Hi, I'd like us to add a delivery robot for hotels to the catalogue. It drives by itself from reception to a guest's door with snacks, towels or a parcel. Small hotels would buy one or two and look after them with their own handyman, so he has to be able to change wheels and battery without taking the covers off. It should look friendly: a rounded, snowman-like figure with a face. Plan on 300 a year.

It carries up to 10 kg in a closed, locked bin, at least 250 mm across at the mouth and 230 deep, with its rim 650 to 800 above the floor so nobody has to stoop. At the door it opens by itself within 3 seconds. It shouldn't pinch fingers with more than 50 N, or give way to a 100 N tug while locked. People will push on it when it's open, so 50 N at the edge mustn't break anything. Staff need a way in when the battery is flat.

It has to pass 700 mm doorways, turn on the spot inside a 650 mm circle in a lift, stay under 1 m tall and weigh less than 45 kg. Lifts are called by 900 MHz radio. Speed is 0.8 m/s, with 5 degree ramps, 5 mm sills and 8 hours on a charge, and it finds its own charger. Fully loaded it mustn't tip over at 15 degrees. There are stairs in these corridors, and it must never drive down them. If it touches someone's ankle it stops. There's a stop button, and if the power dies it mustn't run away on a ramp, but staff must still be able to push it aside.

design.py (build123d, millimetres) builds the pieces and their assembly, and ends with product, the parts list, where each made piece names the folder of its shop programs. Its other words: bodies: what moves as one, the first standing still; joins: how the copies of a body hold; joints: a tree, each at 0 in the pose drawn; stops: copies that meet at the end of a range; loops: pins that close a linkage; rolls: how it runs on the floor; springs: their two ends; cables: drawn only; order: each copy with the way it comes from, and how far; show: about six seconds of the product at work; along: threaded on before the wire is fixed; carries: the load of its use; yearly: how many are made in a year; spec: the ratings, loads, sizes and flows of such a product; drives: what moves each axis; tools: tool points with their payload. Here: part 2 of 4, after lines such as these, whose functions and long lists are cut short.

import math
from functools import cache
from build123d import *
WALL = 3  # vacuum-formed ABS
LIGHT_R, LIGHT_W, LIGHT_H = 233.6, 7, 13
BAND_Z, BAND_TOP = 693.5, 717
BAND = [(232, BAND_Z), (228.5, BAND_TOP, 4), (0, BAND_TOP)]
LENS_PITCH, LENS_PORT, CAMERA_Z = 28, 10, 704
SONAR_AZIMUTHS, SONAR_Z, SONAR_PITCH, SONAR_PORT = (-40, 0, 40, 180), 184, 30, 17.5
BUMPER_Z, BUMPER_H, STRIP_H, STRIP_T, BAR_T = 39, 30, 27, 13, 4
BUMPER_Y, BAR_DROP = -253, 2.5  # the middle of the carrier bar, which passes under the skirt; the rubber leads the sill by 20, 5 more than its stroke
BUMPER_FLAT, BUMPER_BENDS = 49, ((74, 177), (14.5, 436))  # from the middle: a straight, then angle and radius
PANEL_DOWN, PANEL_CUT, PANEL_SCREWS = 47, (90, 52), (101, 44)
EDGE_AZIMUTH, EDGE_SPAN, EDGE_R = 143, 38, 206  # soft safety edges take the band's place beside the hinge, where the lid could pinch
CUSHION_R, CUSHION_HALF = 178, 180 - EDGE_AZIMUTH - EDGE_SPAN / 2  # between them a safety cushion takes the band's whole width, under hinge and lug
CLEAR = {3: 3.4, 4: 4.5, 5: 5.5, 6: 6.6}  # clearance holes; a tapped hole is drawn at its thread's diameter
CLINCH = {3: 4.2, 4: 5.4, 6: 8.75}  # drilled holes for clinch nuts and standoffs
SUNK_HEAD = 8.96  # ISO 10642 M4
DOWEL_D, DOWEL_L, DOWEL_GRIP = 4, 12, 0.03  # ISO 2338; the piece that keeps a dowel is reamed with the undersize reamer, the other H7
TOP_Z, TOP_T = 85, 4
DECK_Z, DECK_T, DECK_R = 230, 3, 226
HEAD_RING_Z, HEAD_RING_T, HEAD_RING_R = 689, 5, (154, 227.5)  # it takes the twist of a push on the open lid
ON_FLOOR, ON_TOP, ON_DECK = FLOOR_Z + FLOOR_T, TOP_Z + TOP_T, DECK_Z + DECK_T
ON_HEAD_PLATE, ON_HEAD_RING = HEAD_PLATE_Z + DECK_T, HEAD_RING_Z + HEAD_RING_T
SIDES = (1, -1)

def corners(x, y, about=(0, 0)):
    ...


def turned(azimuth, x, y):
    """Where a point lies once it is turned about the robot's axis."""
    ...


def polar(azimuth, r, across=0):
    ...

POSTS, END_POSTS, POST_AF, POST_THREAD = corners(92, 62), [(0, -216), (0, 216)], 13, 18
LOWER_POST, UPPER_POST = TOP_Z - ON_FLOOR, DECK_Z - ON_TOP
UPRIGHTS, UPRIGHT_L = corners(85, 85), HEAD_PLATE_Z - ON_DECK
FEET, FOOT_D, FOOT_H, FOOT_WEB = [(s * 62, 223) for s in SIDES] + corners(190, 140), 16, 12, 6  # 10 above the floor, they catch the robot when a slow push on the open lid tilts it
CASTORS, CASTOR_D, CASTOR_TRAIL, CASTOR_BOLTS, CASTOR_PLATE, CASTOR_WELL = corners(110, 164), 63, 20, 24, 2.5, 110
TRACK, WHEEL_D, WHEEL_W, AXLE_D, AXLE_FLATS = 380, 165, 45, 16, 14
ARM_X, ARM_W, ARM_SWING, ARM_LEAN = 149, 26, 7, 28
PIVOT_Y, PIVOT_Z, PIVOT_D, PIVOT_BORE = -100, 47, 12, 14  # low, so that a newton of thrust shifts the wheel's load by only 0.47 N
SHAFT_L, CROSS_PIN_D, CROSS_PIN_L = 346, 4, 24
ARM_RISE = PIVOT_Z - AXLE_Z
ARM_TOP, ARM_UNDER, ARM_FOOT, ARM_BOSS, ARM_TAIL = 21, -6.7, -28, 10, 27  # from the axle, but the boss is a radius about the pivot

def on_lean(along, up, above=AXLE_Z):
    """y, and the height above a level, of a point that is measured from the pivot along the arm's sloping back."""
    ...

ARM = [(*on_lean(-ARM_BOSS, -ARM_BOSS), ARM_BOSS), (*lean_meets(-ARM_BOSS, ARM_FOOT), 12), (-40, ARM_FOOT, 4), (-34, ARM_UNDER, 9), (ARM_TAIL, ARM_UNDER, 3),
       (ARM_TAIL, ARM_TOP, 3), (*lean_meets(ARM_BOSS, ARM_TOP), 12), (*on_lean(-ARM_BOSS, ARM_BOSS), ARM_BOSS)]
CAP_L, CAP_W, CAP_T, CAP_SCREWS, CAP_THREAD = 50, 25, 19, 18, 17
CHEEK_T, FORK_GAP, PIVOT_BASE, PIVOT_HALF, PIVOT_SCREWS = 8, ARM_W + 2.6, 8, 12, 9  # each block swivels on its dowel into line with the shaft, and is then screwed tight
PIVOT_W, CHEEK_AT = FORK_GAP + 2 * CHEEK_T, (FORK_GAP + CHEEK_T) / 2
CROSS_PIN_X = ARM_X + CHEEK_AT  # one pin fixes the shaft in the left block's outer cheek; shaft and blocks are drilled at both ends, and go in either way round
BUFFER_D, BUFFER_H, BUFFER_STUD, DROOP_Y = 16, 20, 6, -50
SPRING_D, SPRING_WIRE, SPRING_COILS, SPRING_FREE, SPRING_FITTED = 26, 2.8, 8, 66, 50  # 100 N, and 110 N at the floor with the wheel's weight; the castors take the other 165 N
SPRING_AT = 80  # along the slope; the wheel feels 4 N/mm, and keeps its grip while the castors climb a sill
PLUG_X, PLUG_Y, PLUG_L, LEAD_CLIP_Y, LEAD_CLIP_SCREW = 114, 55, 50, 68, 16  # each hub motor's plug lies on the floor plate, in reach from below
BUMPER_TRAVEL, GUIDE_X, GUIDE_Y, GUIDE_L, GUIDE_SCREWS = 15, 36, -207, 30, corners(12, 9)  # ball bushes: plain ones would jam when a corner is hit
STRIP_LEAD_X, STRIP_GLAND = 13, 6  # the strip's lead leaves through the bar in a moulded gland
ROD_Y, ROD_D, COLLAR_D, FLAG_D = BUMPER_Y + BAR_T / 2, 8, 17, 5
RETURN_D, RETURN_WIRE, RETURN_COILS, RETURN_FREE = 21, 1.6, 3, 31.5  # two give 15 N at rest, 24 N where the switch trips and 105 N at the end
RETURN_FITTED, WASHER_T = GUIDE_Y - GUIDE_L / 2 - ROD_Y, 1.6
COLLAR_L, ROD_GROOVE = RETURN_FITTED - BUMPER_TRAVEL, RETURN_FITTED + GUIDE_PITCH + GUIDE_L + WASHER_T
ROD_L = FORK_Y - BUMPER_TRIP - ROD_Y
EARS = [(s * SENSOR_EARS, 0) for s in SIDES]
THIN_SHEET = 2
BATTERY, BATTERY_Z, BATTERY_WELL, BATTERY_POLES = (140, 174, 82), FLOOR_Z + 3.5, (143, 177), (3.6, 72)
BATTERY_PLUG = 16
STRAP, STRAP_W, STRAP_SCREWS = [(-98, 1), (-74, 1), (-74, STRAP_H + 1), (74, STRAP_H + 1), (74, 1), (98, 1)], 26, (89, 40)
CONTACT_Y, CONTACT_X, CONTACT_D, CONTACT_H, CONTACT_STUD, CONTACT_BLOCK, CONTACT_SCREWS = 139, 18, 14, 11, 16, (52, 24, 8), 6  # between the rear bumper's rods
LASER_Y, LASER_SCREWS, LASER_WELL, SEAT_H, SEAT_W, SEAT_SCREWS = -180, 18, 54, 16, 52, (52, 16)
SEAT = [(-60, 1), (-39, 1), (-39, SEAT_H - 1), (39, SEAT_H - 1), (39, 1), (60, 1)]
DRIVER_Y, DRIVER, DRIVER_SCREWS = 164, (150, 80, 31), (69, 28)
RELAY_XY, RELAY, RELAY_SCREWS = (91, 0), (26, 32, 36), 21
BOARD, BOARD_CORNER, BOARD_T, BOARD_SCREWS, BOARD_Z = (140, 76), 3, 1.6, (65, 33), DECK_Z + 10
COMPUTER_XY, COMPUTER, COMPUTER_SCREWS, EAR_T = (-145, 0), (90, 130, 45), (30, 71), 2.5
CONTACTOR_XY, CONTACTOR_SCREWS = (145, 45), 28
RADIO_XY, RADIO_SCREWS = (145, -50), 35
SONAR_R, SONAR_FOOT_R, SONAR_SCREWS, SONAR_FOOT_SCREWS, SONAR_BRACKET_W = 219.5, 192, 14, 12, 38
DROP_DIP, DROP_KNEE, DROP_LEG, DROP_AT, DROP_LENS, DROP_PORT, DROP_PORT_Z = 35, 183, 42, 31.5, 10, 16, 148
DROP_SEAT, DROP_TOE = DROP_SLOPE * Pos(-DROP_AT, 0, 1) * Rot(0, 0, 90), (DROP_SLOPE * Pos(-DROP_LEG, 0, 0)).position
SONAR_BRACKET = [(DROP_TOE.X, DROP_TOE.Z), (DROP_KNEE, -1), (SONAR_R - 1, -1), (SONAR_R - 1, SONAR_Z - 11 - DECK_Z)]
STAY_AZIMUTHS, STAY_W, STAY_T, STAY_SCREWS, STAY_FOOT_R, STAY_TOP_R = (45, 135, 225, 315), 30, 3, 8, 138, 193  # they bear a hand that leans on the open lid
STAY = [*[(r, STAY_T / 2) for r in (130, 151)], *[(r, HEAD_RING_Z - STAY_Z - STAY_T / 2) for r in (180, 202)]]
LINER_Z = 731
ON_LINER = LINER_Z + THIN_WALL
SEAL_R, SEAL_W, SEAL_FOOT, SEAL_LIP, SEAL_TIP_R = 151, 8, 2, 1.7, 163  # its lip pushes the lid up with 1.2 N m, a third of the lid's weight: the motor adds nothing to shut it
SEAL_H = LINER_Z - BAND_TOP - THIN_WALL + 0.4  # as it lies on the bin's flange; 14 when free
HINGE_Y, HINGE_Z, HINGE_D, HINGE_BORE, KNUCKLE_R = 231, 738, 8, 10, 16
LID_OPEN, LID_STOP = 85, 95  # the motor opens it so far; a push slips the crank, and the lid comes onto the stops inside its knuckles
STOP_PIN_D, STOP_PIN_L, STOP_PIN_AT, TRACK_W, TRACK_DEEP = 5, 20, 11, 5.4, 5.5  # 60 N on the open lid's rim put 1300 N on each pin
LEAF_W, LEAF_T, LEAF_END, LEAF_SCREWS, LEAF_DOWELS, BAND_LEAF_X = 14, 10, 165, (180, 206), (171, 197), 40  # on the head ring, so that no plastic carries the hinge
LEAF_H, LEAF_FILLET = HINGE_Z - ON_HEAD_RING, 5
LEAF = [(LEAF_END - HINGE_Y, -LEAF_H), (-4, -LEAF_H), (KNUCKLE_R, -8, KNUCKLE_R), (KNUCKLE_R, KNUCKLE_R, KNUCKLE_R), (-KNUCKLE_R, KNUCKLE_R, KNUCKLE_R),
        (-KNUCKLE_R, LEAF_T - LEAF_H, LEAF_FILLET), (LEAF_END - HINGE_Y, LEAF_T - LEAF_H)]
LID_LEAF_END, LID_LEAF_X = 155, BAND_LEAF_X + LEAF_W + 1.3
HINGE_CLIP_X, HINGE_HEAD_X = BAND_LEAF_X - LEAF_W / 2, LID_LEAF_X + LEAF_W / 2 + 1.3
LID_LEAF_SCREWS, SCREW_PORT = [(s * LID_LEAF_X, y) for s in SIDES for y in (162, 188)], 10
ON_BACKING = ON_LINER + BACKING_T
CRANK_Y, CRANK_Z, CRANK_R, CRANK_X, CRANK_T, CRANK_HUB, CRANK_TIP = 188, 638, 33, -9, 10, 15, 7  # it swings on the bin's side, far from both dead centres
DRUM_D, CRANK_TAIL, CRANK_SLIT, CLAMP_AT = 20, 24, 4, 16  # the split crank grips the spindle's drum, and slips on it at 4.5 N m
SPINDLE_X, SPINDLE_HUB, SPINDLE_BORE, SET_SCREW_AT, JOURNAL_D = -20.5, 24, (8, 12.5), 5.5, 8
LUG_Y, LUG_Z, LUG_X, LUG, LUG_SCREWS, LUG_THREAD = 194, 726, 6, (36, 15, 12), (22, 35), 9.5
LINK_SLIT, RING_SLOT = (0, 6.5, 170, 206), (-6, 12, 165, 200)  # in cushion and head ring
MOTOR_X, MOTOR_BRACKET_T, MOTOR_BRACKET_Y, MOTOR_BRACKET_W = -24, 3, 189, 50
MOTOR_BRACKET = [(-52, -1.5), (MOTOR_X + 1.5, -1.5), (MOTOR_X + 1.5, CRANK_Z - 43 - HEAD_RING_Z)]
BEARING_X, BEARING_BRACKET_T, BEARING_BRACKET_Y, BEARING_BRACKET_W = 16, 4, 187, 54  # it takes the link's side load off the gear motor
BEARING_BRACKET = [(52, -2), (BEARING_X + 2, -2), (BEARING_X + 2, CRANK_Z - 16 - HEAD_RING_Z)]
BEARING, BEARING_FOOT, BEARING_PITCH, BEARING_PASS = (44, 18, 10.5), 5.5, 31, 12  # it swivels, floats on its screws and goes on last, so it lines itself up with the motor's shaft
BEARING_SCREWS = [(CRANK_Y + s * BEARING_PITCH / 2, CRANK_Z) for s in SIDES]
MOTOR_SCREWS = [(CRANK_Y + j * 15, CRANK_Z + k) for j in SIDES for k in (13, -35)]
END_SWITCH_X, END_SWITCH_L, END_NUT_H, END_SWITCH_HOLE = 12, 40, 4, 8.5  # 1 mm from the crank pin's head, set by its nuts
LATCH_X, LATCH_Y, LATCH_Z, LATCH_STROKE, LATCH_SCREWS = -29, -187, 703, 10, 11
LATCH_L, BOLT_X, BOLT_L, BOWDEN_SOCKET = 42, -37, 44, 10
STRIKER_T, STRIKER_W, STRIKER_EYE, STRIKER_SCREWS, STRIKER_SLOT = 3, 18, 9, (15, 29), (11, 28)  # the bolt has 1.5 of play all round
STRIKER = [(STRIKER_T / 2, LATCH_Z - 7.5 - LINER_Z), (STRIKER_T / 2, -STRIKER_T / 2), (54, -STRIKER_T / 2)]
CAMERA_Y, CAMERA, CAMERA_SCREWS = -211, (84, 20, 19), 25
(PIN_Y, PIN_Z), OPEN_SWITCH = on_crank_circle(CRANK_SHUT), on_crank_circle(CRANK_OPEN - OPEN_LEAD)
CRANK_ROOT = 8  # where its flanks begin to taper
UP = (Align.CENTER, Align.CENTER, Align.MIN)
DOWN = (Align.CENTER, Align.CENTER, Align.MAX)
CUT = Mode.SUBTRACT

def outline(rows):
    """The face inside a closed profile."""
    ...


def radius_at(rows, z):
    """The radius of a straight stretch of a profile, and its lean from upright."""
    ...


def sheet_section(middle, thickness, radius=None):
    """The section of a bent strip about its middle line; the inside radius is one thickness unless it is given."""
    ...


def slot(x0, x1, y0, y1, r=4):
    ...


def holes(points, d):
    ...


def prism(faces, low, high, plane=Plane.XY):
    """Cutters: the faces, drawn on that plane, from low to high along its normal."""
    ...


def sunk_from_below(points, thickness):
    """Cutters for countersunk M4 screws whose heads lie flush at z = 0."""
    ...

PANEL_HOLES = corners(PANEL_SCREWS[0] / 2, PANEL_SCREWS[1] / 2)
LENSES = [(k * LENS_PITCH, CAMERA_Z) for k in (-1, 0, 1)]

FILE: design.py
@cache
def make_battery_strap():
    with BuildPart() as strap:
        extrude(sheet_section(STRAP, THIN_SHEET), amount=STRAP_W / 2, both=True)
        add(prism(holes([(s * STRAP_SCREWS[0], 0) for s in SIDES], CLEAR[4]), -1, 3), mode=CUT)
    return strap.part


def make_laser_seat():
    with BuildPart() as seat:
        extrude(sheet_section(SEAT, THIN_SHEET), amount=SEAT_W / 2, both=True)
        add(prism(holes(corners(*SEAT_SCREWS), CLEAR[4]) + holes(corners(LASER_SCREWS, LASER_SCREWS), CLEAR[3]), -1, SEAT_H + 1), mode=CUT)
    return seat.part


@cache
def make_sonar_bracket():
    with BuildPart() as bracket:
        extrude(sheet_section(SONAR_BRACKET, THIN_SHEET), amount=SONAR_BRACKET_W / 2, both=True)
        add(prism(holes([(SONAR_FOOT_R, s * SONAR_FOOT_SCREWS) for s in SIDES], CLINCH[3]), -3, 1), mode=CUT)
        add(prism(holes([(s * SONAR_SCREWS, SONAR_Z - DECK_Z) for s in SIDES], CLEAR[3]), SONAR_R - 3, SONAR_R + 1, Plane.YZ), mode=CUT)
        add(prism(holes(EARS, CLINCH[3]) + holes([(0, 0)], DROP_LENS), -3, 1, Plane(DROP_SEAT)), mode=CUT)
    return bracket.part


@cache
def make_head_stay():
    with BuildPart() as stay:
        extrude(sheet_section(STAY, STAY_T), amount=STAY_W / 2, both=True)
        add(prism(holes([(STAY_FOOT_R, s * STAY_SCREWS) for s in SIDES], CLEAR[4]) + holes([(STAY_TOP_R, s * STAY_SCREWS) for s in SIDES], CLINCH[4]), -1, STAY[-1][1] + STAY_T), mode=CUT)
    return stay.part


def make_motor_bracket():
    with BuildPart() as bracket:
        extrude(sheet_section(MOTOR_BRACKET, MOTOR_BRACKET_T), amount=MOTOR_BRACKET_W / 2, both=True)
        add(prism(holes([(-BAND_LEAF_X, y - MOTOR_BRACKET_Y) for y in LEAF_SCREWS], CLEAR[4]), -MOTOR_BRACKET_T - 1, 1), mode=CUT)
        face = holes(MOTOR_SCREWS, CLEAR[4]) + holes([(CRANK_Y, CRANK_Z)], GEARMOTOR_BOSS + 0.2)  # the motor is piloted by its boss
        add(prism([Pos(-MOTOR_BRACKET_Y, -HEAD_RING_Z) * f for f in face], MOTOR_X - 1, MOTOR_X + MOTOR_BRACKET_T + 1, Plane.YZ), mode=CUT)
    return bracket.part


def make_bearing_bracket():
    with BuildPart() as bracket:
        extrude(sheet_section(BEARING_BRACKET, BEARING_BRACKET_T), amount=BEARING_BRACKET_W / 2, both=True)
        add(prism(holes([(BAND_LEAF_X, y - BEARING_BRACKET_Y) for y in LEAF_SCREWS], CLEAR[4]), -BEARING_BRACKET_T - 1, 1), mode=CUT)
        face = holes([(CRANK_Y, CRANK_Z)], BEARING_PASS) + holes([OPEN_SWITCH], END_SWITCH_HOLE) + holes(BEARING_SCREWS, 4)  # the last two are tapped
        add(prism([Pos(-BEARING_BRACKET_Y, -HEAD_RING_Z) * f for f in face], BEARING_X - 1, BEARING_X + BEARING_BRACKET_T + 1, Plane.YZ), mode=CUT)
    return bracket.part


def make_striker():
    with BuildPart() as striker:
        extrude(sheet_section(STRIKER, STRIKER_T), amount=STRIKER_W / 2, both=True)
        add(prism(holes([(x, 0) for x in STRIKER_SCREWS], CLEAR[5]), -STRIKER_T - 1, 1), mode=CUT)  # wide, so that it can be set to the bolt
        add(prism(holes([(0, LATCH_Z - LINER_Z)], STRIKER_EYE), -1, STRIKER_T + 1, Plane.YZ), mode=CUT)
    return striker.part


# ---------------------------------------------------------------- bumpers
def bumper_path(inward=0):
    """The middle line of the carrier bar, whose straight lies on the x axis, or a line so far inside it."""
    point, heading, arcs = Vector(BUMPER_FLAT, inward), 0, []
    for angle, r in BUMPER_BENDS:
        centre = point + Vector(*turned(heading, 0, r - inward))
        arcs.append([centre + Vector(*polar(heading + angle * k / 2, r - inward)) for k in range(3)])
        point, heading = arcs[-1][2], heading + angle
    left = [Edge.make_three_point_arc(*[Vector(-p.X, p.Y) for p in arc[::-1]]) for arc in arcs[::-1]]
    return Wire([*left, Edge.make_line((-BUMPER_FLAT, inward), (BUMPER_FLAT, inward)), *[Edge.make_three_point_arc(*arc) for arc in arcs]])


def on_bumper(rows):
    """A section, outward and up, at the start of the bumper's path."""
    path = bumper_path()
    return Plane(origin=path @ 0, x_dir=(path % 0).cross(Vector(0, 0, 1)), z_dir=-(path % 0)) * outline(rows)


@cache
def make_bumper_bar():
    t, low, high = BAR_T / 2, -BAR_DROP - BUMPER_H / 2, -BAR_DROP + BUMPER_H / 2
    with BuildPart() as bar:
        sweep(on_bumper([(-t, low), (t, low), (t, high), (-t, high)]), bumper_path())
        add(prism(holes([(s * GUIDE_X, 0) for s in SIDES], CLEAR[4]) + holes([(STRIP_LEAD_X, 0)], CLEAR[6]), -BAR_T, BAR_T, Plane.XZ), mode=CUT)
    return bar.part


@cache
def make_bumper_strip():
    t, h = BAR_T / 2, STRIP_H / 2
    with BuildPart() as strip:
        sweep(on_bumper([(t, -h), (t + STRIP_T, -h, 7), (t + STRIP_T, h, 7), (t, h), (t, 5), (t + 2.6, 5), (t + 2.6, -5), (t, -5)]), bumper_path())
        sweep(on_bumper([(t + 4.5, 2.5 - h), (t + STRIP_T - 2.5, 2.5 - h, 4.5), (t + STRIP_T - 2.5, h - 2.5, 4.5), (t + 4.5, h - 2.5)]), bumper_path(), mode=CUT)  # hollow; its contact strips are left out
        add(prism(holes([(STRIP_LEAD_X, 0)], STRIP_GLAND), -t, t + 3, Plane.XZ))
    return strip.part


def grooved(r, z, groove_d, width):
    """The corners of a groove for a DIN 6799 clip."""
    return [(r, z), (groove_d / 2, z), (groove_d / 2, z + width + 0.05), (r, z + width + 0.05)]


def lathe_part(rows):
    with BuildPart() as part:
        revolve(Plane.XZ * outline(rows), Axis.Z)
    return part.part


ROD_R, PIVOT_R, HINGE_R = ROD_D / 2 - 0.005, PIVOT_D / 2 - 0.02, HINGE_D / 2 - 0.02  # the play comes off the shaft
ROD_FILLET = 0.8  # against cracks in the quench
BUMPER_ROD = [(COLLAR_D / 2 - 0.5, 0), (COLLAR_D / 2, 0.5), (COLLAR_D / 2, COLLAR_L), (ROD_R, COLLAR_L, ROD_FILLET), *grooved(ROD_R, ROD_GROOVE, 6, 0.7),
              (ROD_R, ROD_GROOVE + 2.5), (ROD_R - 0.5, ROD_GROOVE + 3), (FLAG_D / 2, ROD_GROOVE + 3, ROD_FILLET), (FLAG_D / 2, ROD_L)]
SHAFT_END = [(PIVOT_R, SHAFT_L / 2 - 0.8), (PIVOT_R - 0.8, SHAFT_L / 2)]
HINGE_GRIP = HINGE_HEAD_X - HINGE_CLIP_X
HINGE_PIN = [(5.5, -3), (6, -2.5), (6, 0), (HINGE_R, 0), *grooved(HINGE_R, HINGE_GRIP, 6, 0.7), (HINGE_R, HINGE_GRIP + 2.5), (HINGE_R - 0.5, HINGE_GRIP + 3)]
CONTACT = [(CONTACT_D / 2 - 2, -CONTACT_H), (CONTACT_D / 2, 2 - CONTACT_H), (CONTACT_D / 2, 0), (2.5, 0), (2.5, CONTACT_STUD - 0.5), (2, CONTACT_STUD)]  # M5 stud
ROD_THREAD = 10


def solid_of(rows):
    return lathe_part([(0, rows[0][1]), *rows, (0, rows[-1][1])])


@cache
def make_bumper_rod():
    with BuildPart() as rod:
        add(solid_of(BUMPER_ROD))
        Cylinder(2, ROD_THREAD, align=UP, mode=CUT)
    return rod.part


def make_pivot_shaft():
    with BuildPart() as shaft:
        add(solid_of([(r, -z) for r, z in SHAFT_END[::-1]] + SHAFT_END))
        add(prism(holes([(0, s * CROSS_PIN_X) for s in SIDES], CROSS_PIN_D), -PIVOT_D, PIVOT_D, Plane.XZ), mode=CUT)
    return shaft.part


@cache
def make_hinge_pin():
    return solid_of(HINGE_PIN)


@cache
def make_charging_contact():
    return solid_of(CONTACT)


def make_contact_block():
    with BuildPart() as block:
        Box(*CONTACT_BLOCK, align=UP)
        add(prism(holes([(s * CONTACT_X, 0) for s in SIDES], CLEAR[5]) + holes([(0, s * CONTACT_SCREWS) for s in SIDES], CLEAR[4]), -1, CONTACT_BLOCK[2] + 1), mode=CUT)
    return block.part


@cache
def make_tip_foot():
    r = CLEAR[4] / 2
    return lathe_part([(r, -FOOT_WEB), (4.5, -FOOT_WEB), (4.5, -FOOT_H), (FOOT_D / 2, -FOOT_H, 1), (FOOT_D / 2, 0), (r, 0)])  # its screw's head is sunk clear of the floor


def tube(outer, inner, length, z=0):
    return lathe_part([(inner / 2, z), (outer / 2, z), (outer / 2, z + length), (inner / 2, z + length)])


@cache
def make_wheel_spring():
    return tube(SPRING_D, SPRING_D - 2 * SPRING_WIRE, SPRING_FITTED)


@cache
def make_bumper_spring():
    return tube(RETURN_D, RETURN_D - 2 * RETURN_WIRE, RETURN_FITTED)


# ---------------------------------------------------------------- frame and suspension
def hexagon(across_flats):
    return outline([turned(60 * k, across_flats / math.sqrt(3), 0) for k in range(6)])


def post(length):
    with BuildPart() as bar:
        extrude(hexagon(POST_AF), amount=length)
        with Locations((0, 0, POST_THREAD / 2), (0, 0, length - POST_THREAD / 2)):
            Cylinder(3, POST_THREAD, mode=CUT)
    return bar.part


@cache
def make_lower_post():
    return post(LOWER_POST)


@cache
def make_upper_post():
    return post(UPPER_POST)


UPRIGHT_SIDE = [(10, -10), (10, -3.1), (8.2, -3.1), (8.2, -5.5), (6.8, -5.5), (4.5, -3), (4.5, 3), (6.8, 5.5), (8.2, 5.5), (8.2, 3.1), (10, 3.1)]  # 20 x 20, slot 6
UPRIGHT_SECTION = [turned(90 * k, *p) for k in range(4) for p in UPRIGHT_SIDE]


@cache
def make_upright():
    with BuildPart() as upright:
        extrude(outline(UPRIGHT_SECTION), amount=UPRIGHT_L)
        Cylinder(2.5, UPRIGHT_L, align=UP, mode=CUT)
        with Locations((0, 0, POST_THREAD / 2), (0, 0, UPRIGHT_L - POST_THREAD / 2)):
            Cylinder(3, POST_THREAD, mode=CUT)
    return upright.part


def lead_in(part, d, size=0.4):
    """The mouths of the bores of that diameter."""
    return [e for e in part.edges().filter_by(GeomType.CIRCLE) if e.is_closed and abs(e.radius - d / 2) < 0.01], size


ARM_SEAT = Pos(*on_lean(SPRING_AT, ARM_BOSS)) * Rot(0, 0, ARM_LEAN) * Rot(-90, 0, 0)  # of spring and buffer


@cache
def make_swing_arm():
    """Lies flat: x runs aft from the axle, y up, z across."""
    with BuildPart() as arm:
        extrude(outline(ARM), amount=ARM_W / 2, both=True)
        with Locations((PIVOT_Y, ARM_RISE)):
            Hole(PIVOT_BORE / 2)  # H7 for the bushes
        chamfer(*lead_in(arm, PIVOT_BORE))
        Box(AXLE_D + 0.1, AXLE_FLATS, ARM_W, mode=CUT)  # takes the hub motor's axle by its flats
        add(prism(holes([(s * CAP_SCREWS, 0) for s in SIDES], 6), -ARM_UNDER - CAP_THREAD, -ARM_UNDER, Plane.XZ), mode=CUT)
        add(prism(holes([(0, 0)], 6), -BUFFER_STUD - 1, 0, Plane(ARM_SEAT)), mode=CUT)
    return arm.part


@cache
def make_axle_cap():
    with BuildPart() as cap:
        Box(CAP_L, CAP_W, CAP_T, align=UP)
        with Locations((CAP_SCREWS, 0), (-CAP_SCREWS, 0)):
            Hole(CLEAR[6] / 2)
    return cap.part


PIVOT_H = PIVOT_Z - ON_FLOOR
PIVOT_CHEEK = [(-PIVOT_HALF, -PIVOT_H), (PIVOT_HALF, -PIVOT_H), (PIVOT_HALF, PIVOT_HALF, PIVOT_HALF), (-PIVOT_HALF, PIVOT_HALF, PIVOT_HALF)]


@cache
def make_pivot_block():
    """Lies flat: the shaft's axis is z, and y is up."""
    with BuildPart() as block:
        extrude(outline(PIVOT_CHEEK), amount=PIVOT_W / 2, both=True)
        Hole(PIVOT_D / 2)  # H7 for the shaft, reamed in line
        chamfer(*lead_in(block, PIVOT_D))
        with Locations((0, PIVOT_BASE - PIVOT_H)):
            Box(3 * PIVOT_HALF, 4 * PIVOT_HALF, FORK_GAP, align=(Align.CENTER, Align.MIN, Align.CENTER), mode=CUT)
        add(prism(holes([(0, s * PIVOT_SCREWS) for s in SIDES], 5) + holes([(0, 0)], DOWEL_D - DOWEL_GRIP), PIVOT_H - PIVOT_BASE, PIVOT_H, Plane.XZ), mode=CUT)
        add(prism(holes([(0, s * CHEEK_AT) for s in SIDES], CROSS_PIN_D), -PIVOT_HALF - 1, PIVOT_HALF + 1, Plane.YZ), mode=CUT)
    return block.part


# ---------------------------------------------------------------- lid mechanism
def stop_track():
    """The stop pin's way: down from the top as the lid is put on, then round the hinge pin to the stop."""
    turn = LID_STOP - math.degrees((TRACK_W - STOP_PIN_D) / 2 / STOP_PIN_AT)
    arc = Edge.make_three_point_arc(*[turned(-turn * k / 2, STOP_PIN_AT, 0) for k in range(3)])
    with BuildSketch() as track:
        SlotArc(Wire([Edge.make_line((STOP_PIN_AT, KNUCKLE_R), (STOP_PIN_AT, 0)), arc]), TRACK_W)
    return track.face()


@cache
def make_hinge_leaf():
    """Lies flat about the hinge's axis. It has a track in each face, and so serves on either side."""
    half = LEAF_W / 2
    with BuildPart() as leaf:
        extrude(outline(LEAF), amount=half, both=True)
        Hole(HINGE_D / 2)  # H7 for the pin
        chamfer(*lead_in(leaf, HINGE_D))
        add(prism([stop_track()], half - TRACK_DEEP, half) + prism([stop_track()], -half, TRACK_DEEP - half), mode=CUT)
        foot = holes([(y - HINGE_Y, 0) for y in LEAF_SCREWS], 4) + holes([(y - HINGE_Y, 0) for y in LEAF_DOWELS], DOWEL_D - DOWEL_GRIP)  # tapped; reamed
        add(prism(foot, LEAF_H - LEAF_T, LEAF_H, Plane.XZ), mode=CUT)
    return leaf.part


LID_LEAF_SEAT = ON_BACKING - HINGE_Z


def lid_leaf_face():
    with BuildSketch() as sketch:
        Circle(KNUCKLE_R)
        with Locations((0, LID_LEAF_SEAT)):
            Rectangle(HINGE_Y - LID_LEAF_END, LEAF_T, align=(Align.MAX, Align.MIN))
        fillet([v for v in sketch.vertices() if -KNUCKLE_R < v.X < 0], LEAF_FILLET)
    return sketch.face()


@cache
def make_lid_leaf():
    with BuildPart() as leaf:
        extrude(lid_leaf_face(), amount=LEAF_W / 2, both=True)
        Hole(HINGE_BORE / 2)  # H7 for the bushes
        chamfer(*lead_in(leaf, HINGE_BORE))
        with Locations((STOP_PIN_AT, 0)):
            Hole((STOP_PIN_D - DOWEL_GRIP) / 2)
        add(prism(holes([(y - HINGE_Y, 0) for _, y in LID_LEAF_SCREWS[:2]], 4), -LID_LEAF_SEAT - LEAF_T, -LID_LEAF_SEAT, Plane.XZ), mode=CUT)
    return leaf.part


UNDER_LUG = ON_LINER - LUG[2]


def make_link_lug():
    with BuildPart() as lug:
        Box(*LUG, align=(Align.MIN, Align.CENTER, Align.MIN))
        add(sunk_from_below([(x - LUG_X, 0) for x in LUG_SCREWS], LUG[2]), mode=CUT)
        add(prism(holes([(0, LUG_Z - UNDER_LUG)], 4), 0, LUG_THREAD, Plane.YZ), mode=CUT)  # tapped for the link's pin
    return lug.part


CRANK = [(-CRANK_TAIL, -CRANK_HUB, 2), (CRANK_ROOT, -CRANK_HUB, 20), (CRANK_R + CRANK_TIP, -CRANK_TIP, 6), (CRANK_R + CRANK_TIP, CRANK_TIP, 6), (CRANK_ROOT, CRANK_HUB, 20), (-CRANK_TAIL, CRANK_HUB, 2)]


def make_crank():
    with BuildPart() as crank:
        extrude(outline(CRANK), amount=CRANK_T / 2, both=True)
        Hole(DRUM_D / 2)  # H7, runs dry on the drum
        chamfer(*lead_in(crank, DRUM_D, 0.3))
        with Locations((CRANK_R, 0)):
            Hole(2)
        Box(CRANK_TAIL, CRANK_SLIT, CRANK_T, align=(Align.MAX, Align.CENTER, Align.CENTER), mode=CUT)
        add(prism(holes([(-CLAMP_AT, 0)], CLEAR[5]), -CRANK_HUB, 0, Plane.XZ) + prism(holes([(-CLAMP_AT, 0)], 5), 0, CRANK_HUB, Plane.XZ), mode=CUT)
    return crank.part


DRUM_FROM, DRUM_R, JOURNAL_R = CRANK_X - 0.1 - SPINDLE_X, DRUM_D / 2 - 0.01, JOURNAL_D / 2 - 0.02
DRUM_TO, SPINDLE_L = DRUM_FROM + CRANK_T, BEARING_X + BEARING_BRACKET_T + BEARING[2] + 1 - SPINDLE_X

SPINDLE = [(SPINDLE_HUB / 2 - 0.5, 0), (SPINDLE_HUB / 2, 0.5), (SPINDLE_HUB / 2, DRUM_FROM), (DRUM_R, DRUM_FROM), (DRUM_R, DRUM_TO - 0.4), (DRUM_R - 0.4, DRUM_TO),
           (JOURNAL_R, DRUM_TO), (JOURNAL_R, SPINDLE_L - 0.5), (JOURNAL_R - 0.5, SPINDLE_L)]


def make_crank_spindle():
    r, deep = SPINDLE_BORE[0] / 2, SPINDLE_BORE[1]
    with BuildPart() as spindle:
        add(solid_of(SPINDLE))
        add(solid_of([(r + 0.3, 0), (r, 0.3), (r, deep), (r - 0.1, deep + 0.1), (r - 0.1, deep + 0.7)]), mode=CUT)  # H7 for the gear motor's shaft
        add(prism(holes([(0, SET_SCREW_AT)], 5), 0, SPINDLE_HUB, Plane.XZ), mode=CUT)  # the set screw bears on the shaft's flat
    return spindle.part

# ---------------------------------------------------------------- bought parts
BUTTON_HEAD = {4: (7.6, 2.2, 2.5), 5: (9.5, 2.75, 3), 6: (10.5, 3.3, 4)}  # ISO 7380: diameter, height, key
CAP_HEAD = {5: (8.5, 5, 4), 6: (10, 6, 5)}  # ISO 4762
PAN_HEAD = (5.6, 2.4)  # ISO 7045 M3


def shank(d, length):
    return [(0, -length), (0.4 * d, -length), (d / 2, 0.1 * d - length), (d / 2, 0)]


def socketed(rows, key, depth):
    with BuildPart() as screw:
        add(lathe_part(rows))
        extrude(Pos(0, 0, rows[-1][1] - depth) * hexagon(key), amount=depth, mode=CUT)
    return screw.part


@cache
def make_button_screw(d, length):
    head, high, key = BUTTON_HEAD[d]
    return socketed([*shank(d, length), (head / 2, 0), (head / 2, 0.2 * high), (0.36 * head, 0.75 * high), (0.6 * key + 0.1, high), (0, high)], key, 0.6 * high)


@cache
def make_cap_screw(d, length):
    head, high, key = CAP_HEAD[d]
    return socketed([*shank(d, length), (head / 2, 0), (head / 2, 0.9 * high), (0.45 * head, high), (0, high)], key, 0.55 * high)


@cache
def make_sunk_screw(length):
    return socketed([*shank(4, length)[:3], (2, 2 - SUNK_HEAD / 2), (SUNK_HEAD / 2, 0), (0, 0)], 2.5, 1.8)


@cache
def make_dowel(d, length):
    return solid_of([(0.4 * d, 0), (d / 2, 0.1 * d), (d / 2, length - 0.1 * d), (0.4 * d, length)])


@cache
def make_cross_pin():
    r, half, wall = CROSS_PIN_D / 2, CROSS_PIN_L / 2, 0.8
    with BuildPart() as pin:
        add(lathe_part([(r - wall, -half), (r - wall / 2, -half), (r, wall - half), (r, half - wall), (r - wall / 2, half), (r - wall, half)]))
        Box(r, 0.5, CROSS_PIN_L, align=(Align.MIN, Align.CENTER, Align.CENTER), mode=CUT)  # its slot lies in the line of the load
    return pin.part


def cross_recessed(rows, span):
    with BuildPart() as screw:
        add(lathe_part(rows))
        with Locations((0, 0, rows[-1][1])):
            Box(span, span / 4, span / 2, align=DOWN, mode=CUT)
            Box(span / 4, span, span / 2, align=DOWN, mode=CUT)
    return screw.part


@cache
def make_pan_screw(length):
    head, high = PAN_HEAD
    return cross_recessed([*shank(3, length), (head / 2, 0), (head / 2, 1.1), (1.7, high), (0, high)], 3)


@cache
def make_fan_screw():
    return cross_recessed([(0, -13), (0.55, -13), (2.75, -8.6), (2.75, 0), (5.25, 0), (5.25, 2.6), (3.5, 4.5), (0, 4.5)], 5)


def make_set_screw():
    return socketed([*shank(5, 8), (0, 0)], 2.5, 3)


@cache
def make_stud():
    return lathe_part([*shank(6, 30), (0, 0)])


@cache
def make_nut(d, across_flats, height):
    with BuildPart() as nut:
        extrude(hexagon(across_flats), amount=height)
        Hole(d / 2)
    return nut.part


@cache
def make_washer():
    return tube(16, 8.4, WASHER_T)


@cache
def make_clinch_nut(d, outside, height):
    hole = CLINCH[d]
    return lathe_part([(d / 2, -0.9), (hole / 2, -0.9), (hole / 2, 0), (outside / 2, 0), (outside / 2, height), (d / 2, height)])


@cache
def make_board_standoff():
    return tube(CLINCH[3], 3, BOARD_Z - DECK_Z)


@cache
def make_clip(groove, outside, thickness):
    """DIN 6799, open toward -x."""
    with BuildPart() as clip:
        with BuildSketch():
            Circle(outside / 2)
            Circle(groove / 2, mode=CUT)
            Polygon((0, 0.42 * groove), (-outside, 0.5 * groove), (-outside, -0.5 * groove), (0, -0.42 * groove), align=None, mode=CUT)
        extrude(amount=thickness)
    return clip.part


@cache
def make_bush(bore, outside, length, flange):
    return lathe_part([(bore / 2, 1 - length), (outside / 2 - 0.3, 1 - length), (outside / 2, 1.6 - length), (outside / 2, 0), (flange / 2, 0), (flange / 2, 1), (bore / 2, 1)])


@cache
def make_grommet(hole, bore):
    outside, flange, panel = 2 * hole - bore, 2, DECK_T
    with BuildPart() as grommet:
        with Locations((0, 0, flange / 2), (0, 0, -panel - flange / 2)):
            Cylinder(outside / 2, flange)
        fillet(grommet.edges(), 0.4 * flange)
        Cylinder(hole / 2, panel, align=DOWN)  # the groove that the panel sits in
        Hole(bore / 2)
        fillet(*lead_in(grommet, bore, 0.2 * flange))
    return grommet.part


@cache
def make_buffer_stud():
    return lathe_part([*shank(6, BUFFER_STUD), (BUFFER_D / 2, 0), (BUFFER_D / 2, 2), (0, 2)])


@cache
def make_buffer_rubber():
    return solid_of([(BUFFER_D / 2, 2), (BUFFER_D / 2 - 0.5, BUFFER_H, 3)])


@cache
def make_lid_foot():
    return solid_of([(8, 0), (6, LINER_Z - BAND_TOP, 2)])


def make_lid_seal():
    return lathe_part([(SEAL_R, 0), (SEAL_R, -SEAL_FOOT), (SEAL_TIP_R - SEAL_LIP, -SEAL_H), (SEAL_TIP_R, -SEAL_H), (SEAL_R + SEAL_LIP, -SEAL_FOOT), (SEAL_R + SEAL_W, -SEAL_FOOT), (SEAL_R + SEAL_W, 0)])


def band_section(inner, corner):
    """The section of a soft piece that carries on the band's outside."""
    return outline([(inner, ON_HEAD_RING), (radius_at(BAND, ON_HEAD_RING)[0], ON_HEAD_RING), BAND[1], (inner, BAND_TOP, corner)])


@cache
def make_safety_edge():
    with BuildPart() as edge:  # it gives 12 mm and switches at 10 N; its hollow and contact strips are left out
        revolve(Plane.XZ.rotated((0, 0, 0.15 - EDGE_SPAN / 2)) * band_section(EDGE_R, 6), Axis.Z, EDGE_SPAN - 0.3)
    return edge.part


def make_safety_cushion():
    half = LEAF_W / 2 + 0.5
    room = outline([(LEAF_END, ON_HEAD_RING), (HINGE_Y + KNUCKLE_R, ON_HEAD_RING), (HINGE_Y + KNUCKLE_R, HINGE_Z), (HINGE_Y - KNUCKLE_R - 0.5, HINGE_Z),
                    (HINGE_Y - KNUCKLE_R - 0.5, ON_HEAD_RING + LEAF_T + 0.5, LEAF_FILLET), (LEAF_END, ON_HEAD_RING + LEAF_T + 0.5)])
    with BuildPart() as cushion:  # it switches at 10 N anywhere on its top; its contact mat is left out
        revolve(Plane.XZ.rotated((0, 0, 90.15 - CUSHION_HALF)) * band_section(CUSHION_R, 2), Axis.Z, 2 * CUSHION_HALF - 0.3)
        for s in SIDES:
            add(prism([room], s * BAND_LEAF_X - half, s * BAND_LEAF_X + half, Plane.YZ), mode=CUT)  # it covers the feet of the hinge leaves
        add(prism([slot(*LINK_SLIT, 3)], ON_HEAD_RING, BAND_TOP), mode=CUT)
    return cushion.part


def make_spindle_bearing():
    with BuildPart() as bearing:
        with BuildSketch():
            SlotOverall(BEARING[0], BEARING[0] - BEARING_PITCH)
            add(holes([(s * BEARING_PITCH / 2, 0) for s in SIDES], CLEAR[5]), mode=CUT)
        extrude(amount=BEARING_FOOT)
        Cylinder(BEARING[1] / 2, BEARING[2], align=UP)
        Hole(JOURNAL_D / 2)  # its ball is drawn as one with the housing
    return bearing.part


def make_light_ring():
    return lathe_part([(LIGHT_R, 0, 2.5), (LIGHT_R + LIGHT_W, 0, 2), (LIGHT_R + LIGHT_W, LIGHT_H, 2), (LIGHT_R - 0.5, LIGHT_H)])


# The hub motor's z points outboard from the middle of its tyre.
HUB_R, HUB_BORE, HUB_HALF = 66, 62, WHEEL_W / 2
AXLE_END, AXLE_SHOULDER = ARM_X - ARM_W / 2 - 1 - TRACK / 2, ARM_X + ARM_W / 2 - TRACK / 2
HUB_BEARINGS = (-20, 9.5)


@cache
def make_hub_axle():
    with BuildPart() as axle:
        add(lathe_part([(5, AXLE_END), (AXLE_D / 2, AXLE_END), (AXLE_D / 2, AXLE_SHOULDER), (8.47, AXLE_SHOULDER), (8.47, 19), (0, 19), (0, -8), (5, -8)]))
        with Locations((0, AXLE_FLATS / 2 + 2, AXLE_SHOULDER), (0, -AXLE_FLATS / 2 - 2, AXLE_SHOULDER)):
            Box(AXLE_D, 4, 40, align=DOWN, mode=CUT)
    return axle.part


@cache
def make_hub_stator():
    with BuildPart() as stator:
        add(lathe_part([(8.47, -6), (14, -6), (14, -2), (38, -2), (38, -11), (57.5, -11), (57.5, 11), (38, 11), (38, 2), (14, 2), (14, 9.3), (8.47, 9.3)]))
        with PolarLocations(52, 27):
            Box(14, 4, 30, mode=CUT)
    return stator.part


@cache
def make_hub_winding():
    return lathe_part([(44, 11), (56, 11), (56, 16, 3), (44, 16, 3)])


@cache
def make_hub_encoder():
    return lathe_part([(8.47, -9.8), (12, -9.8), (12, -7.6), (30, -7.6), (30, -6), (8.47, -6)])


@cache
def make_hub_magnets():
    return tube(2 * HUB_BORE, 116, 24, -12)


@cache
def make_hub_shell():
    return lathe_part([(HUB_BORE, -19.5), (HUB_R, -19.5), (HUB_R, HUB_HALF - 1, 1), (58, HUB_HALF - 1), (54, HUB_HALF), (0, HUB_HALF), (0, 19.5), (17.5, 19.5), (17.5, 9.5), (22, 9.5), (22, 18), (HUB_BORE, 18)])


@cache
def make_hub_cover():
    return lathe_part([(9, -HUB_HALF), (HUB_R, -HUB_HALF), (HUB_R, -19.5), (22, -19.5), (22, -10), (17.5, -10), (17.5, -20), (9, -20)])


@cache
def make_hub_bearing():
    return tube(35, 17, 10)  # 6003-2RS


@cache
def make_tyre():
    return lathe_part([(HUB_R, -HUB_HALF), (WHEEL_D / 2, -HUB_HALF, 12), (WHEEL_D / 2, HUB_HALF, 12), (HUB_R, HUB_HALF)])


CASTOR_AXLE = CASTOR_D / 2 - TOP_Z


@cache
def make_castor_plate():
    with BuildPart() as plate:
        with BuildSketch():
            RectangleRounded(60, 60, 6)
            add(holes(corners(CASTOR_BOLTS, CASTOR_BOLTS), CLEAR[6]), mode=CUT)
        extrude(amount=-CASTOR_PLATE)
        add(solid_of([(8, -18), (8, -15.05), (5, -15.05), (5, -7), (20, -7), (20, -CASTOR_PLATE)]))  # upper race and kingpin
    return plate.part


@cache
def make_castor_fork():
    leg = outline([(-14, -14), (CASTOR_TRAIL - 6, CASTOR_AXLE - 8, 6), (CASTOR_TRAIL + 8, CASTOR_AXLE - 8, 6), (CASTOR_TRAIL + 8, CASTOR_AXLE + 20, 20), (14, -14)])
    with BuildPart() as fork:
        add(tube(44, 10.1, 7.95, -15))
        add(prism([leg], 13, 15.5, Plane.YZ) + prism([leg], -15.5, -13, Plane.YZ))
        add(prism(holes([(CASTOR_TRAIL, CASTOR_AXLE)], 7.95), -17, 17, Plane.YZ))
    return fork.part


@cache
def make_castor_wheel():
    r = CASTOR_D / 2
    half = [(4, 12.8), (9, 12.8), (9, 6), (22, 6), (22, 11), (r, 11, 5)]
    return lathe_part([(p[0], -p[1], *p[2:]) for p in half] + half[::-1])


def eared(body, ears, screws, d, corner=2):
    """A small housing on a flat foot with screw holes; both stand on z = 0."""
    with BuildPart() as unit:
        with BuildSketch():
            RectangleRounded(*ears[:2], corner)
            add(holes(screws, d), mode=CUT)
        extrude(amount=ears[2])
        with BuildSketch():
            RectangleRounded(*body[:2], corner)
        extrude(amount=body[2])
    return unit.part


@cache
def make_bumper_switch():
    with BuildPart() as switch:
        add(eared((14, 8, 15), (28, 8, 3), EARS, 3.2, 1))
        with Locations((0, 0, 5)):
            Box(6, 10, 12, align=UP, mode=CUT)  # the rod's flag breaks the beam in this slot
        with Locations((0, 9, 0)):
            Box(16, 10, 6, align=UP)  # socket, whose lead rises beside the flag's stroke
    return switch.part


@cache
def make_drop_sensor():
    with BuildPart() as sensor:
        add(eared((14, 12, 10), (28, 12, 2), EARS, 3.2))
        Cylinder(4, 2.5, align=DOWN)
    return sensor.part


@cache
def make_corner_sensor():
    with BuildPart() as sensor:
        Box(30, 14, 23, align=DOWN)
        add(prism(holes([(-7, -17), (7, -17)], 9), 7, 9, Plane.XZ))
        add(prism(holes(EARS, 3), -7, 0), mode=CUT)
    return sensor.part


@cache
def make_sonar():
    with BuildPart() as sonar:
        Box(50, 22, 10, align=UP)
        add(prism(holes([(s * SONAR_PITCH / 2, 0) for s in SIDES], 16), 10, 24.5))
        add(prism(holes([(s * SONAR_PITCH / 2, 0) for s in SIDES], 13), 23.5, 25) + prism(holes([(s * SONAR_SCREWS, 0) for s in SIDES], 3), 0, 7), mode=CUT)
    return sonar.part


def make_laser_base():
    with BuildPart() as base:
        with BuildSketch():
            RectangleRounded(50, 50, 4)
        extrude(amount=22)
        add(prism(holes(corners(LASER_SCREWS, LASER_SCREWS), 3), 0, 6), mode=CUT)
    return base.part


def make_laser_head():
    return solid_of([(23, 22), (23, 34), (21, 36), (19, 62, 4)])  # it scans 43 above its base


def make_battery():
    with BuildPart() as battery:
        Box(*BATTERY, align=UP)
        fillet(battery.edges().filter_by(Axis.Z), 5)
        with Locations((0, BATTERY_POLES[1], BATTERY[2])):
            Box(16, 8, BATTERY_PLUG, align=UP)  # XT60 socket and plug
        Box(110, 20, 3, align=DOWN)  # pull strap
        Box(80, 20, 1.8, align=DOWN, mode=CUT)
    return battery.part


@cache
def make_inline_plug():
    r, half = PCLIP_D / 2, PLUG_L / 2
    return solid_of([(r - 2, -half), (r, 4 - half), (r, -1), (r - 0.5, -1), (r - 0.5, 0), (r, 0), (r, half - 4), (r - 2, half)])  # both halves as one


def make_brake_relay():
    return eared(RELAY, (16, 2 * RELAY_SCREWS + 10, EAR_T), [(0, s * RELAY_SCREWS) for s in SIDES], CLEAR[4])


def make_wheel_driver():
    with BuildPart() as driver:
        add(eared((DRIVER[0] - 24, *DRIVER[1:]), (*DRIVER[:2], EAR_T), corners(*DRIVER_SCREWS), CLEAR[4]))
        with Locations((0, 8 - DRIVER[1] / 2, DRIVER[2])):
            Box(120, 12, 6, align=UP)  # plug-in terminals
        with Locations((0, 12, DRIVER[2])):
            with GridLocations(9, 0, 13, 1):
                Box(5, 56, 6, align=DOWN, mode=CUT)
    return driver.part


COMPUTER_PORTS = {name: -49 + 14 * k for k, name in enumerate(("laser", "left speaker", "right speaker", "radio", "control", "supply", "camera", "panel"))}
PORT_H = 20


def make_computer():
    with BuildPart() as computer:
        add(eared(COMPUTER, (COMPUTER[0] - 10, 2 * COMPUTER_SCREWS[1] + 12, EAR_T), corners(*COMPUTER_SCREWS), CLEAR[4], 3))
        with Locations((0, 0, COMPUTER[2])):
            with GridLocations(8, 0, 10, 1):
                Box(5, COMPUTER[1], 10, align=DOWN, mode=CUT)  # cooling fins
        with Locations(*[(COMPUTER[0] / 2, y, PORT_H) for y in COMPUTER_PORTS.values()]):
            Box(8, 10, 8)
    return computer.part


def make_contactor():
    with BuildPart() as contactor:
        add(eared((40, 42, 42), (20, 68, EAR_T), [(0, s * CONTACTOR_SCREWS) for s in SIDES], CLEAR[4], 4))
        add(prism(holes([(0, -11), (0, 11)], 10), 42, 48))
    return contactor.part


def make_radio():
    with BuildPart() as radio:
        add(eared((44, 60, 20), (20, 80, 2), [(0, s * RADIO_SCREWS) for s in SIDES], 3.2))
        with Locations((8, 18, 20)):
            Cylinder(4.5, 80, align=UP)  # aerial
    return radio.part


def make_touch_panel():
    with BuildPart() as panel:
        with BuildSketch():
            RectangleRounded(112, 70, 6)
        extrude(amount=7)
        with BuildSketch():
            RectangleRounded(PANEL_CUT[0] - 4, PANEL_CUT[1] - 4, 8)
        extrude(amount=-12)
        with Locations((0, 0, 7)):
            Box(95, 54, 0.5, align=DOWN, mode=CUT)
        add(prism(holes(PANEL_HOLES, 3), 0, 5.5), mode=CUT)
    return panel.part


def make_camera():
    with BuildPart() as camera:
        Box(*CAMERA, align=UP)
        add(prism(holes([(x, z - ON_HEAD_RING) for x, z in LENSES], LENS_PORT + 3), 0, CAMERA[1] / 2 + 1, Plane.XZ))
        Cylinder(4.5, 8, align=DOWN)  # socket
        add(prism(holes([(s * CAMERA_SCREWS, 0) for s in SIDES], 3), 0, 6), mode=CUT)
    return camera.part


def make_latch_case():
    axis = [(0, LATCH_Z - ON_HEAD_RING)]
    with BuildPart() as case:
        Box(LATCH_L, 22, 18, align=UP)
        Cylinder(4, 6, align=DOWN)  # socket
        add(prism(holes(axis, 8), -LATCH_L / 2 - BOWDEN_SOCKET, -LATCH_L / 2, Plane.YZ))  # the release cable draws the bolt by its tail
        add(prism(holes(axis, 6.1), BOLT_X - LATCH_X - LATCH_STROKE, LATCH_L, Plane.YZ), mode=CUT)
        add(prism(holes([(s * LATCH_SCREWS, 0) for s in SIDES], 3), 0, 4.5), mode=CUT)
    return case.part


def make_latch_bolt():
    return solid_of([(3, 0), (3, BOLT_L - 1), (2, BOLT_L)])


def make_release_lock():
    with BuildPart() as lock:  # a quarter turn of the key draws the cable 10 mm; plug and cam are drawn as one with the barrel
        add(solid_of([(9, -36), (9, -12), (10, -12), (10, 0), (12.5, 0), (11.5, 3)]))
        with Locations((0, 0, 3)):
            Box(2, 8, 20, mode=CUT)  # keyway
    return lock.part


@cache
def make_end_switch():
    return solid_of([(3.5, 0), (4, 0.5), (4, END_SWITCH_L - 0.5), (3.5, END_SWITCH_L)])


NUT_DEPTH = WALL + 0.35  # a nut's rim meets the hollow side of the ring


def make_main_switch():
    with BuildPart() as switch:
        add(solid_of([(9, -26), (9, -12), (10, -12), (10, 0), (12.5, 0), (12, 2.5), (9, 2.5), (9, 5, 1)]))
    return switch.part


def make_charge_socket():
    return solid_of([(8, -22), (8, -12), (10, -12), (10, 0), (12.5, 0), (12.5, 2), (11.5, 2), (11.5, 9, 2)])  # with its cap


def make_fuse_holder():
    return solid_of([(8.5, -45), (8.5, -12), (10, -12), (10, 0), (12.5, 0), (12.5, 2), (9.5, 2), (9.5, 7, 1.5)])  # its cap unscrews with a coin


@cache
def make_panel_nut():
    return tube(26, 20, 4, -NUT_DEPTH - 4)


SHOULDER_D = 5  # shoulder diameter, h8
SHOULDER_L = 6  # shoulder length, +0.25 / 0
SHOULDER_M = 4  # thread, major diameter
SHOULDER_PITCH = 0.7  # thread pitch
SHOULDER_B = 8  # thread length below the shoulder, neck included
SHOULDER_NECK = 3  # neck diameter between thread and shoulder
SHOULDER_NECKW = 2  # neck length, without thread
SHOULDER_RELIEF = 1  # grinding relief under the head, where the shoulder doesn't guide
SHOULDER_HEAD = 9  # head diameter
SHOULDER_K = 4  # head height
SHOULDER_HEX = 2.5  # hexagon socket, across flats
SHOULDER_SOCKET = 2  # socket depth


def make_shoulder_screw():
    down = (Align.CENTER, Align.CENTER, Align.MAX)
    with BuildPart() as screw:
        with Locations((0, 0, SHOULDER_L + SHOULDER_K)):
            Cylinder(SHOULDER_HEAD / 2, SHOULDER_K, align=down)
        chamfer(screw.edges().group_by(Axis.Z)[-1], 0.04 * SHOULDER_HEAD)
        with BuildSketch(Plane.XY.offset(SHOULDER_L + SHOULDER_K)):
            RegularPolygon(SHOULDER_HEX / 2, 6, major_radius=False)
        extrude(amount=-SHOULDER_SOCKET, mode=Mode.SUBTRACT)
        with Locations((0, 0, SHOULDER_L)):
            Cylinder(0.47 * SHOULDER_D, SHOULDER_RELIEF, align=down)
        with Locations((0, 0, SHOULDER_L - SHOULDER_RELIEF)):
            Cylinder(SHOULDER_D / 2, SHOULDER_L - SHOULDER_RELIEF, align=down)  # the ground shoulder
        chamfer(screw.edges().group_by(Axis.Z)[0], 0.03 * SHOULDER_D)
        Cylinder(SHOULDER_NECK / 2, SHOULDER_NECKW, align=down)
        with Locations((0, 0, -SHOULDER_NECKW)):
            Cylinder(SHOULDER_M / 2, SHOULDER_B - SHOULDER_NECKW, align=down)  # the thread, at its major diameter
        chamfer(screw.edges().group_by(Axis.Z)[0], 0.6 * SHOULDER_PITCH)
    return screw.part


SKIRT_POST_M = 4  # both threads, major diameter
SKIRT_POST_PITCH = 0.7  # thread pitch
SKIRT_POST_L = 40  # length of the hexagon, the height that it gives
SKIRT_POST_STUD = 8  # stud length
SKIRT_POST_AF = 7  # width across flats
SKIRT_POST_DEPTH = 8  # female thread depth


def make_skirt_post_standoff():
    up, down = (Align.CENTER, Align.CENTER, Align.MIN), (Align.CENTER, Align.CENTER, Align.MAX)
    with BuildPart() as standoff:
        Cylinder(0.59 * SKIRT_POST_AF, SKIRT_POST_L, align=up)
        chamfer(standoff.edges().filter_by(GeomType.CIRCLE), 0.08 * SKIRT_POST_AF)  # turned ends, which cut the hexagon's corners
        with BuildSketch():
            RegularPolygon(SKIRT_POST_AF / 2, 6, major_radius=False, rotation=30)
        extrude(amount=SKIRT_POST_L, mode=Mode.INTERSECT)
        with Locations((0, 0, SKIRT_POST_L)):
            Cylinder(SKIRT_POST_M / 2, SKIRT_POST_DEPTH, align=down, mode=Mode.SUBTRACT)  # female thread, at its major diameter
        Cylinder(SKIRT_POST_M / 2 - 0.65 * SKIRT_POST_PITCH, 1.5 * SKIRT_POST_PITCH, align=down)  # undercut
        with Locations((0, 0, -1.5 * SKIRT_POST_PITCH)):
            Cylinder(SKIRT_POST_M / 2, SKIRT_POST_STUD - 1.5 * SKIRT_POST_PITCH, align=down)  # stud
        chamfer(standoff.edges().group_by(Axis.Z)[0], 0.6 * SKIRT_POST_PITCH)
    return standoff.part


BAND_POST_M = 4  # thread, major diameter
BAND_POST_L = 20  # length
BAND_POST_AF = 7  # width across flats
BAND_POST_DEPTH = 10  # thread depth from each end; half of L where it runs right through


@cache
def make_band_post_standoff(length):
    up = (Align.CENTER, Align.CENTER, Align.MIN)
    with BuildPart() as standoff:
        Cylinder(0.59 * BAND_POST_AF, length, align=up)
        chamfer(standoff.edges().filter_by(GeomType.CIRCLE), 0.08 * BAND_POST_AF)  # turned ends, which cut the hexagon's corners
        with BuildSketch():
            RegularPolygon(BAND_POST_AF / 2, 6, major_radius=False, rotation=30)
        extrude(amount=length, mode=Mode.INTERSECT)
        with Locations((0, 0, 0), (0, 0, length - BAND_POST_DEPTH)):
            Cylinder(BAND_POST_M / 2, BAND_POST_DEPTH, align=up, mode=Mode.SUBTRACT)  # threads, at their major diameter
    return standoff.part


GEARMOTOR_BOX_L = 58  # gearbox length
GEARMOTOR_BOX_W = 40  # gearbox width
GEARMOTOR_BOX_H = 33  # gearbox height
GEARMOTOR_END = 18  # from the shaft to the gearbox's far end
GEARMOTOR_MOTOR = 31.5  # motor diameter
GEARMOTOR_MOTOR_L = 52  # motor length
GEARMOTOR_SHAFT = 8  # output shaft's diameter
GEARMOTOR_OUT = 15  # shaft beyond the mounting face
GEARMOTOR_FLAT = 7  # shaft across its flat
GEARMOTOR_FLAT_L = 12  # length of the flat
GEARMOTOR_BACK = 0  # shaft beyond the other side (0 = one shaft end)
GEARMOTOR_BOSS = 13  # diameter of the bush round the shaft
GEARMOTOR_BOSS_H = 1  # height of that bush
GEARMOTOR_HX = 48  # fixing holes, along the gearbox
GEARMOTOR_HY = 30  # fixing holes, across
GEARMOTOR_SCREW = 4  # fixing thread, metric coarse
GEARMOTOR_DEEP = 6  # depth of the thread


def make_gearmotor_gearbox():
    mid = GEARMOTOR_END - GEARMOTOR_BOX_L / 2
    with BuildPart() as gearbox:
        with Locations((mid, 0, -GEARMOTOR_BOX_H / 2)):
            Box(GEARMOTOR_BOX_L, GEARMOTOR_BOX_W, GEARMOTOR_BOX_H)
        fillet(gearbox.edges().filter_by(Axis.Z), 3)
        with BuildSketch(Plane.XY.offset(-2)):
            with Locations((mid, 0)):
                RectangleRounded(GEARMOTOR_BOX_L, GEARMOTOR_BOX_W, 3)
                RectangleRounded(GEARMOTOR_BOX_L - 0.8, GEARMOTOR_BOX_W - 0.8, 2.6, mode=Mode.SUBTRACT)
        extrude(amount=-0.4, mode=Mode.SUBTRACT)  # the joint under the cover plate
        with Locations((0, 0, GEARMOTOR_BOSS_H / 2)):
            Cylinder(GEARMOTOR_BOSS / 2, GEARMOTOR_BOSS_H)
        with Locations((0, 0, -GEARMOTOR_BOX_H / 2)):
            Cylinder(GEARMOTOR_SHAFT / 2 + 0.05, 2 * GEARMOTOR_BOX_H, mode=Mode.SUBTRACT)
        with Locations(*[(mid + x * GEARMOTOR_HX / 2, y * GEARMOTOR_HY / 2, -GEARMOTOR_DEEP / 2) for x in (-1, 1) for y in (-1, 1)]):
            Cylinder(GEARMOTOR_SCREW / 2, GEARMOTOR_DEEP, mode=Mode.SUBTRACT)
    return gearbox.part


def make_gearmotor_motor():
    back = GEARMOTOR_END - GEARMOTOR_BOX_L - GEARMOTOR_MOTOR_L
    with BuildPart() as motor:
        with Locations(Location((back + GEARMOTOR_MOTOR_L / 2, 0, -GEARMOTOR_BOX_H / 2), (0, 90, 0))):
            Cylinder(GEARMOTOR_MOTOR / 2, GEARMOTOR_MOTOR_L)
        fillet(motor.faces().sort_by(Axis.X)[0].edges(), 1.5)
        with Locations(Location((back - 1.2, 0, -GEARMOTOR_BOX_H / 2), (0, 90, 0))):
            Cylinder(GEARMOTOR_MOTOR * 0.2, 2.4)  # the rear bearing
    return motor.part


def make_gearmotor_tags():
    back = GEARMOTOR_END - GEARMOTOR_BOX_L - GEARMOTOR_MOTOR_L
    with BuildPart() as tags:
        with Locations((back - 4, GEARMOTOR_MOTOR * 0.33, -GEARMOTOR_BOX_H / 2), (back - 4, -GEARMOTOR_MOTOR * 0.33, -GEARMOTOR_BOX_H / 2)):
            Box(8, 0.5, 2.8)
            Cylinder(0.6, 3, rotation=(90, 0, 0), mode=Mode.SUBTRACT)
    return tags.part


def make_gearmotor_shaft():
    with BuildPart() as shaft:
        with Locations((0, 0, (GEARMOTOR_OUT - GEARMOTOR_BOX_H - GEARMOTOR_BACK) / 2)):
            Cylinder(GEARMOTOR_SHAFT / 2, GEARMOTOR_OUT + GEARMOTOR_BOX_H + GEARMOTOR_BACK)
        chamfer(shaft.edges().filter_by(GeomType.CIRCLE), 0.4)
        with Locations((GEARMOTOR_FLAT, 0, GEARMOTOR_OUT - GEARMOTOR_FLAT_L / 2)):
            Box(GEARMOTOR_SHAFT, GEARMOTOR_SHAFT, GEARMOTOR_FLAT_L, mode=Mode.SUBTRACT)
        if GEARMOTOR_BACK:
            with Locations((GEARMOTOR_FLAT, 0, GEARMOTOR_FLAT_L / 2 - GEARMOTOR_BOX_H - GEARMOTOR_BACK)):
                Box(GEARMOTOR_SHAFT, GEARMOTOR_SHAFT, GEARMOTOR_FLAT_L, mode=Mode.SUBTRACT)
    return shaft.part


STOP_D = 22  # threaded body in the hole
STOP_COLLAR = 29.5  # collar diameter
STOP_COLLAR_H = 11  # collar height
STOP_HEAD = 30  # mushroom head diameter
STOP_HEAD_H = 19  # head height
STOP_RISE = 39  # head's top above the panel, without a key
STOP_TRAVEL = 5  # travel to the latch
STOP_KEY_D = 0  # lock barrel in the head, 0 for twist release
STOP_PANEL = 3.46  # panel thickness that it is drawn for
STOP_MAX_PANEL = 5  # thickest panel
STOP_NUT = 29  # fixing ring diameter
STOP_NUT_H = 6  # fixing ring height
STOP_DEEP = 47  # depth behind the panel's front, without solder tabs
STOP_BLOCK_W = 10  # width of one contact block
STOP_BLOCK_L = 38  # length of the contact blocks
STOP_BLOCKS = 2  # contact blocks side by side
STOP_SCREW = 5.5  # head of a terminal screw, turned from behind (0: solder tabs)
STOP_TERM_W = 0  # solder tab's width (0: screw terminals)
STOP_TERM_T = 0  # solder tab's thickness
STOP_TERM_L = 0  # solder tab's length


def make_stop_body():
    with BuildPart() as body:
        Cylinder(STOP_COLLAR / 2, STOP_COLLAR_H, align=(Align.CENTER, Align.CENTER, Align.MIN))
        fillet(body.edges().group_by(Axis.Z)[-1], 1.2)
        Cylinder(STOP_D / 2, STOP_MAX_PANEL + STOP_NUT_H + 2, rotation=(180, 0, 0), align=(Align.CENTER, Align.CENTER, Align.MIN))
        with Locations((0, 0, STOP_COLLAR_H)):
            Cylinder(0.41 * STOP_D + 0.15, 2 * STOP_TRAVEL + 2, mode=Mode.SUBTRACT)  # the head's stem slides here
    return body.part
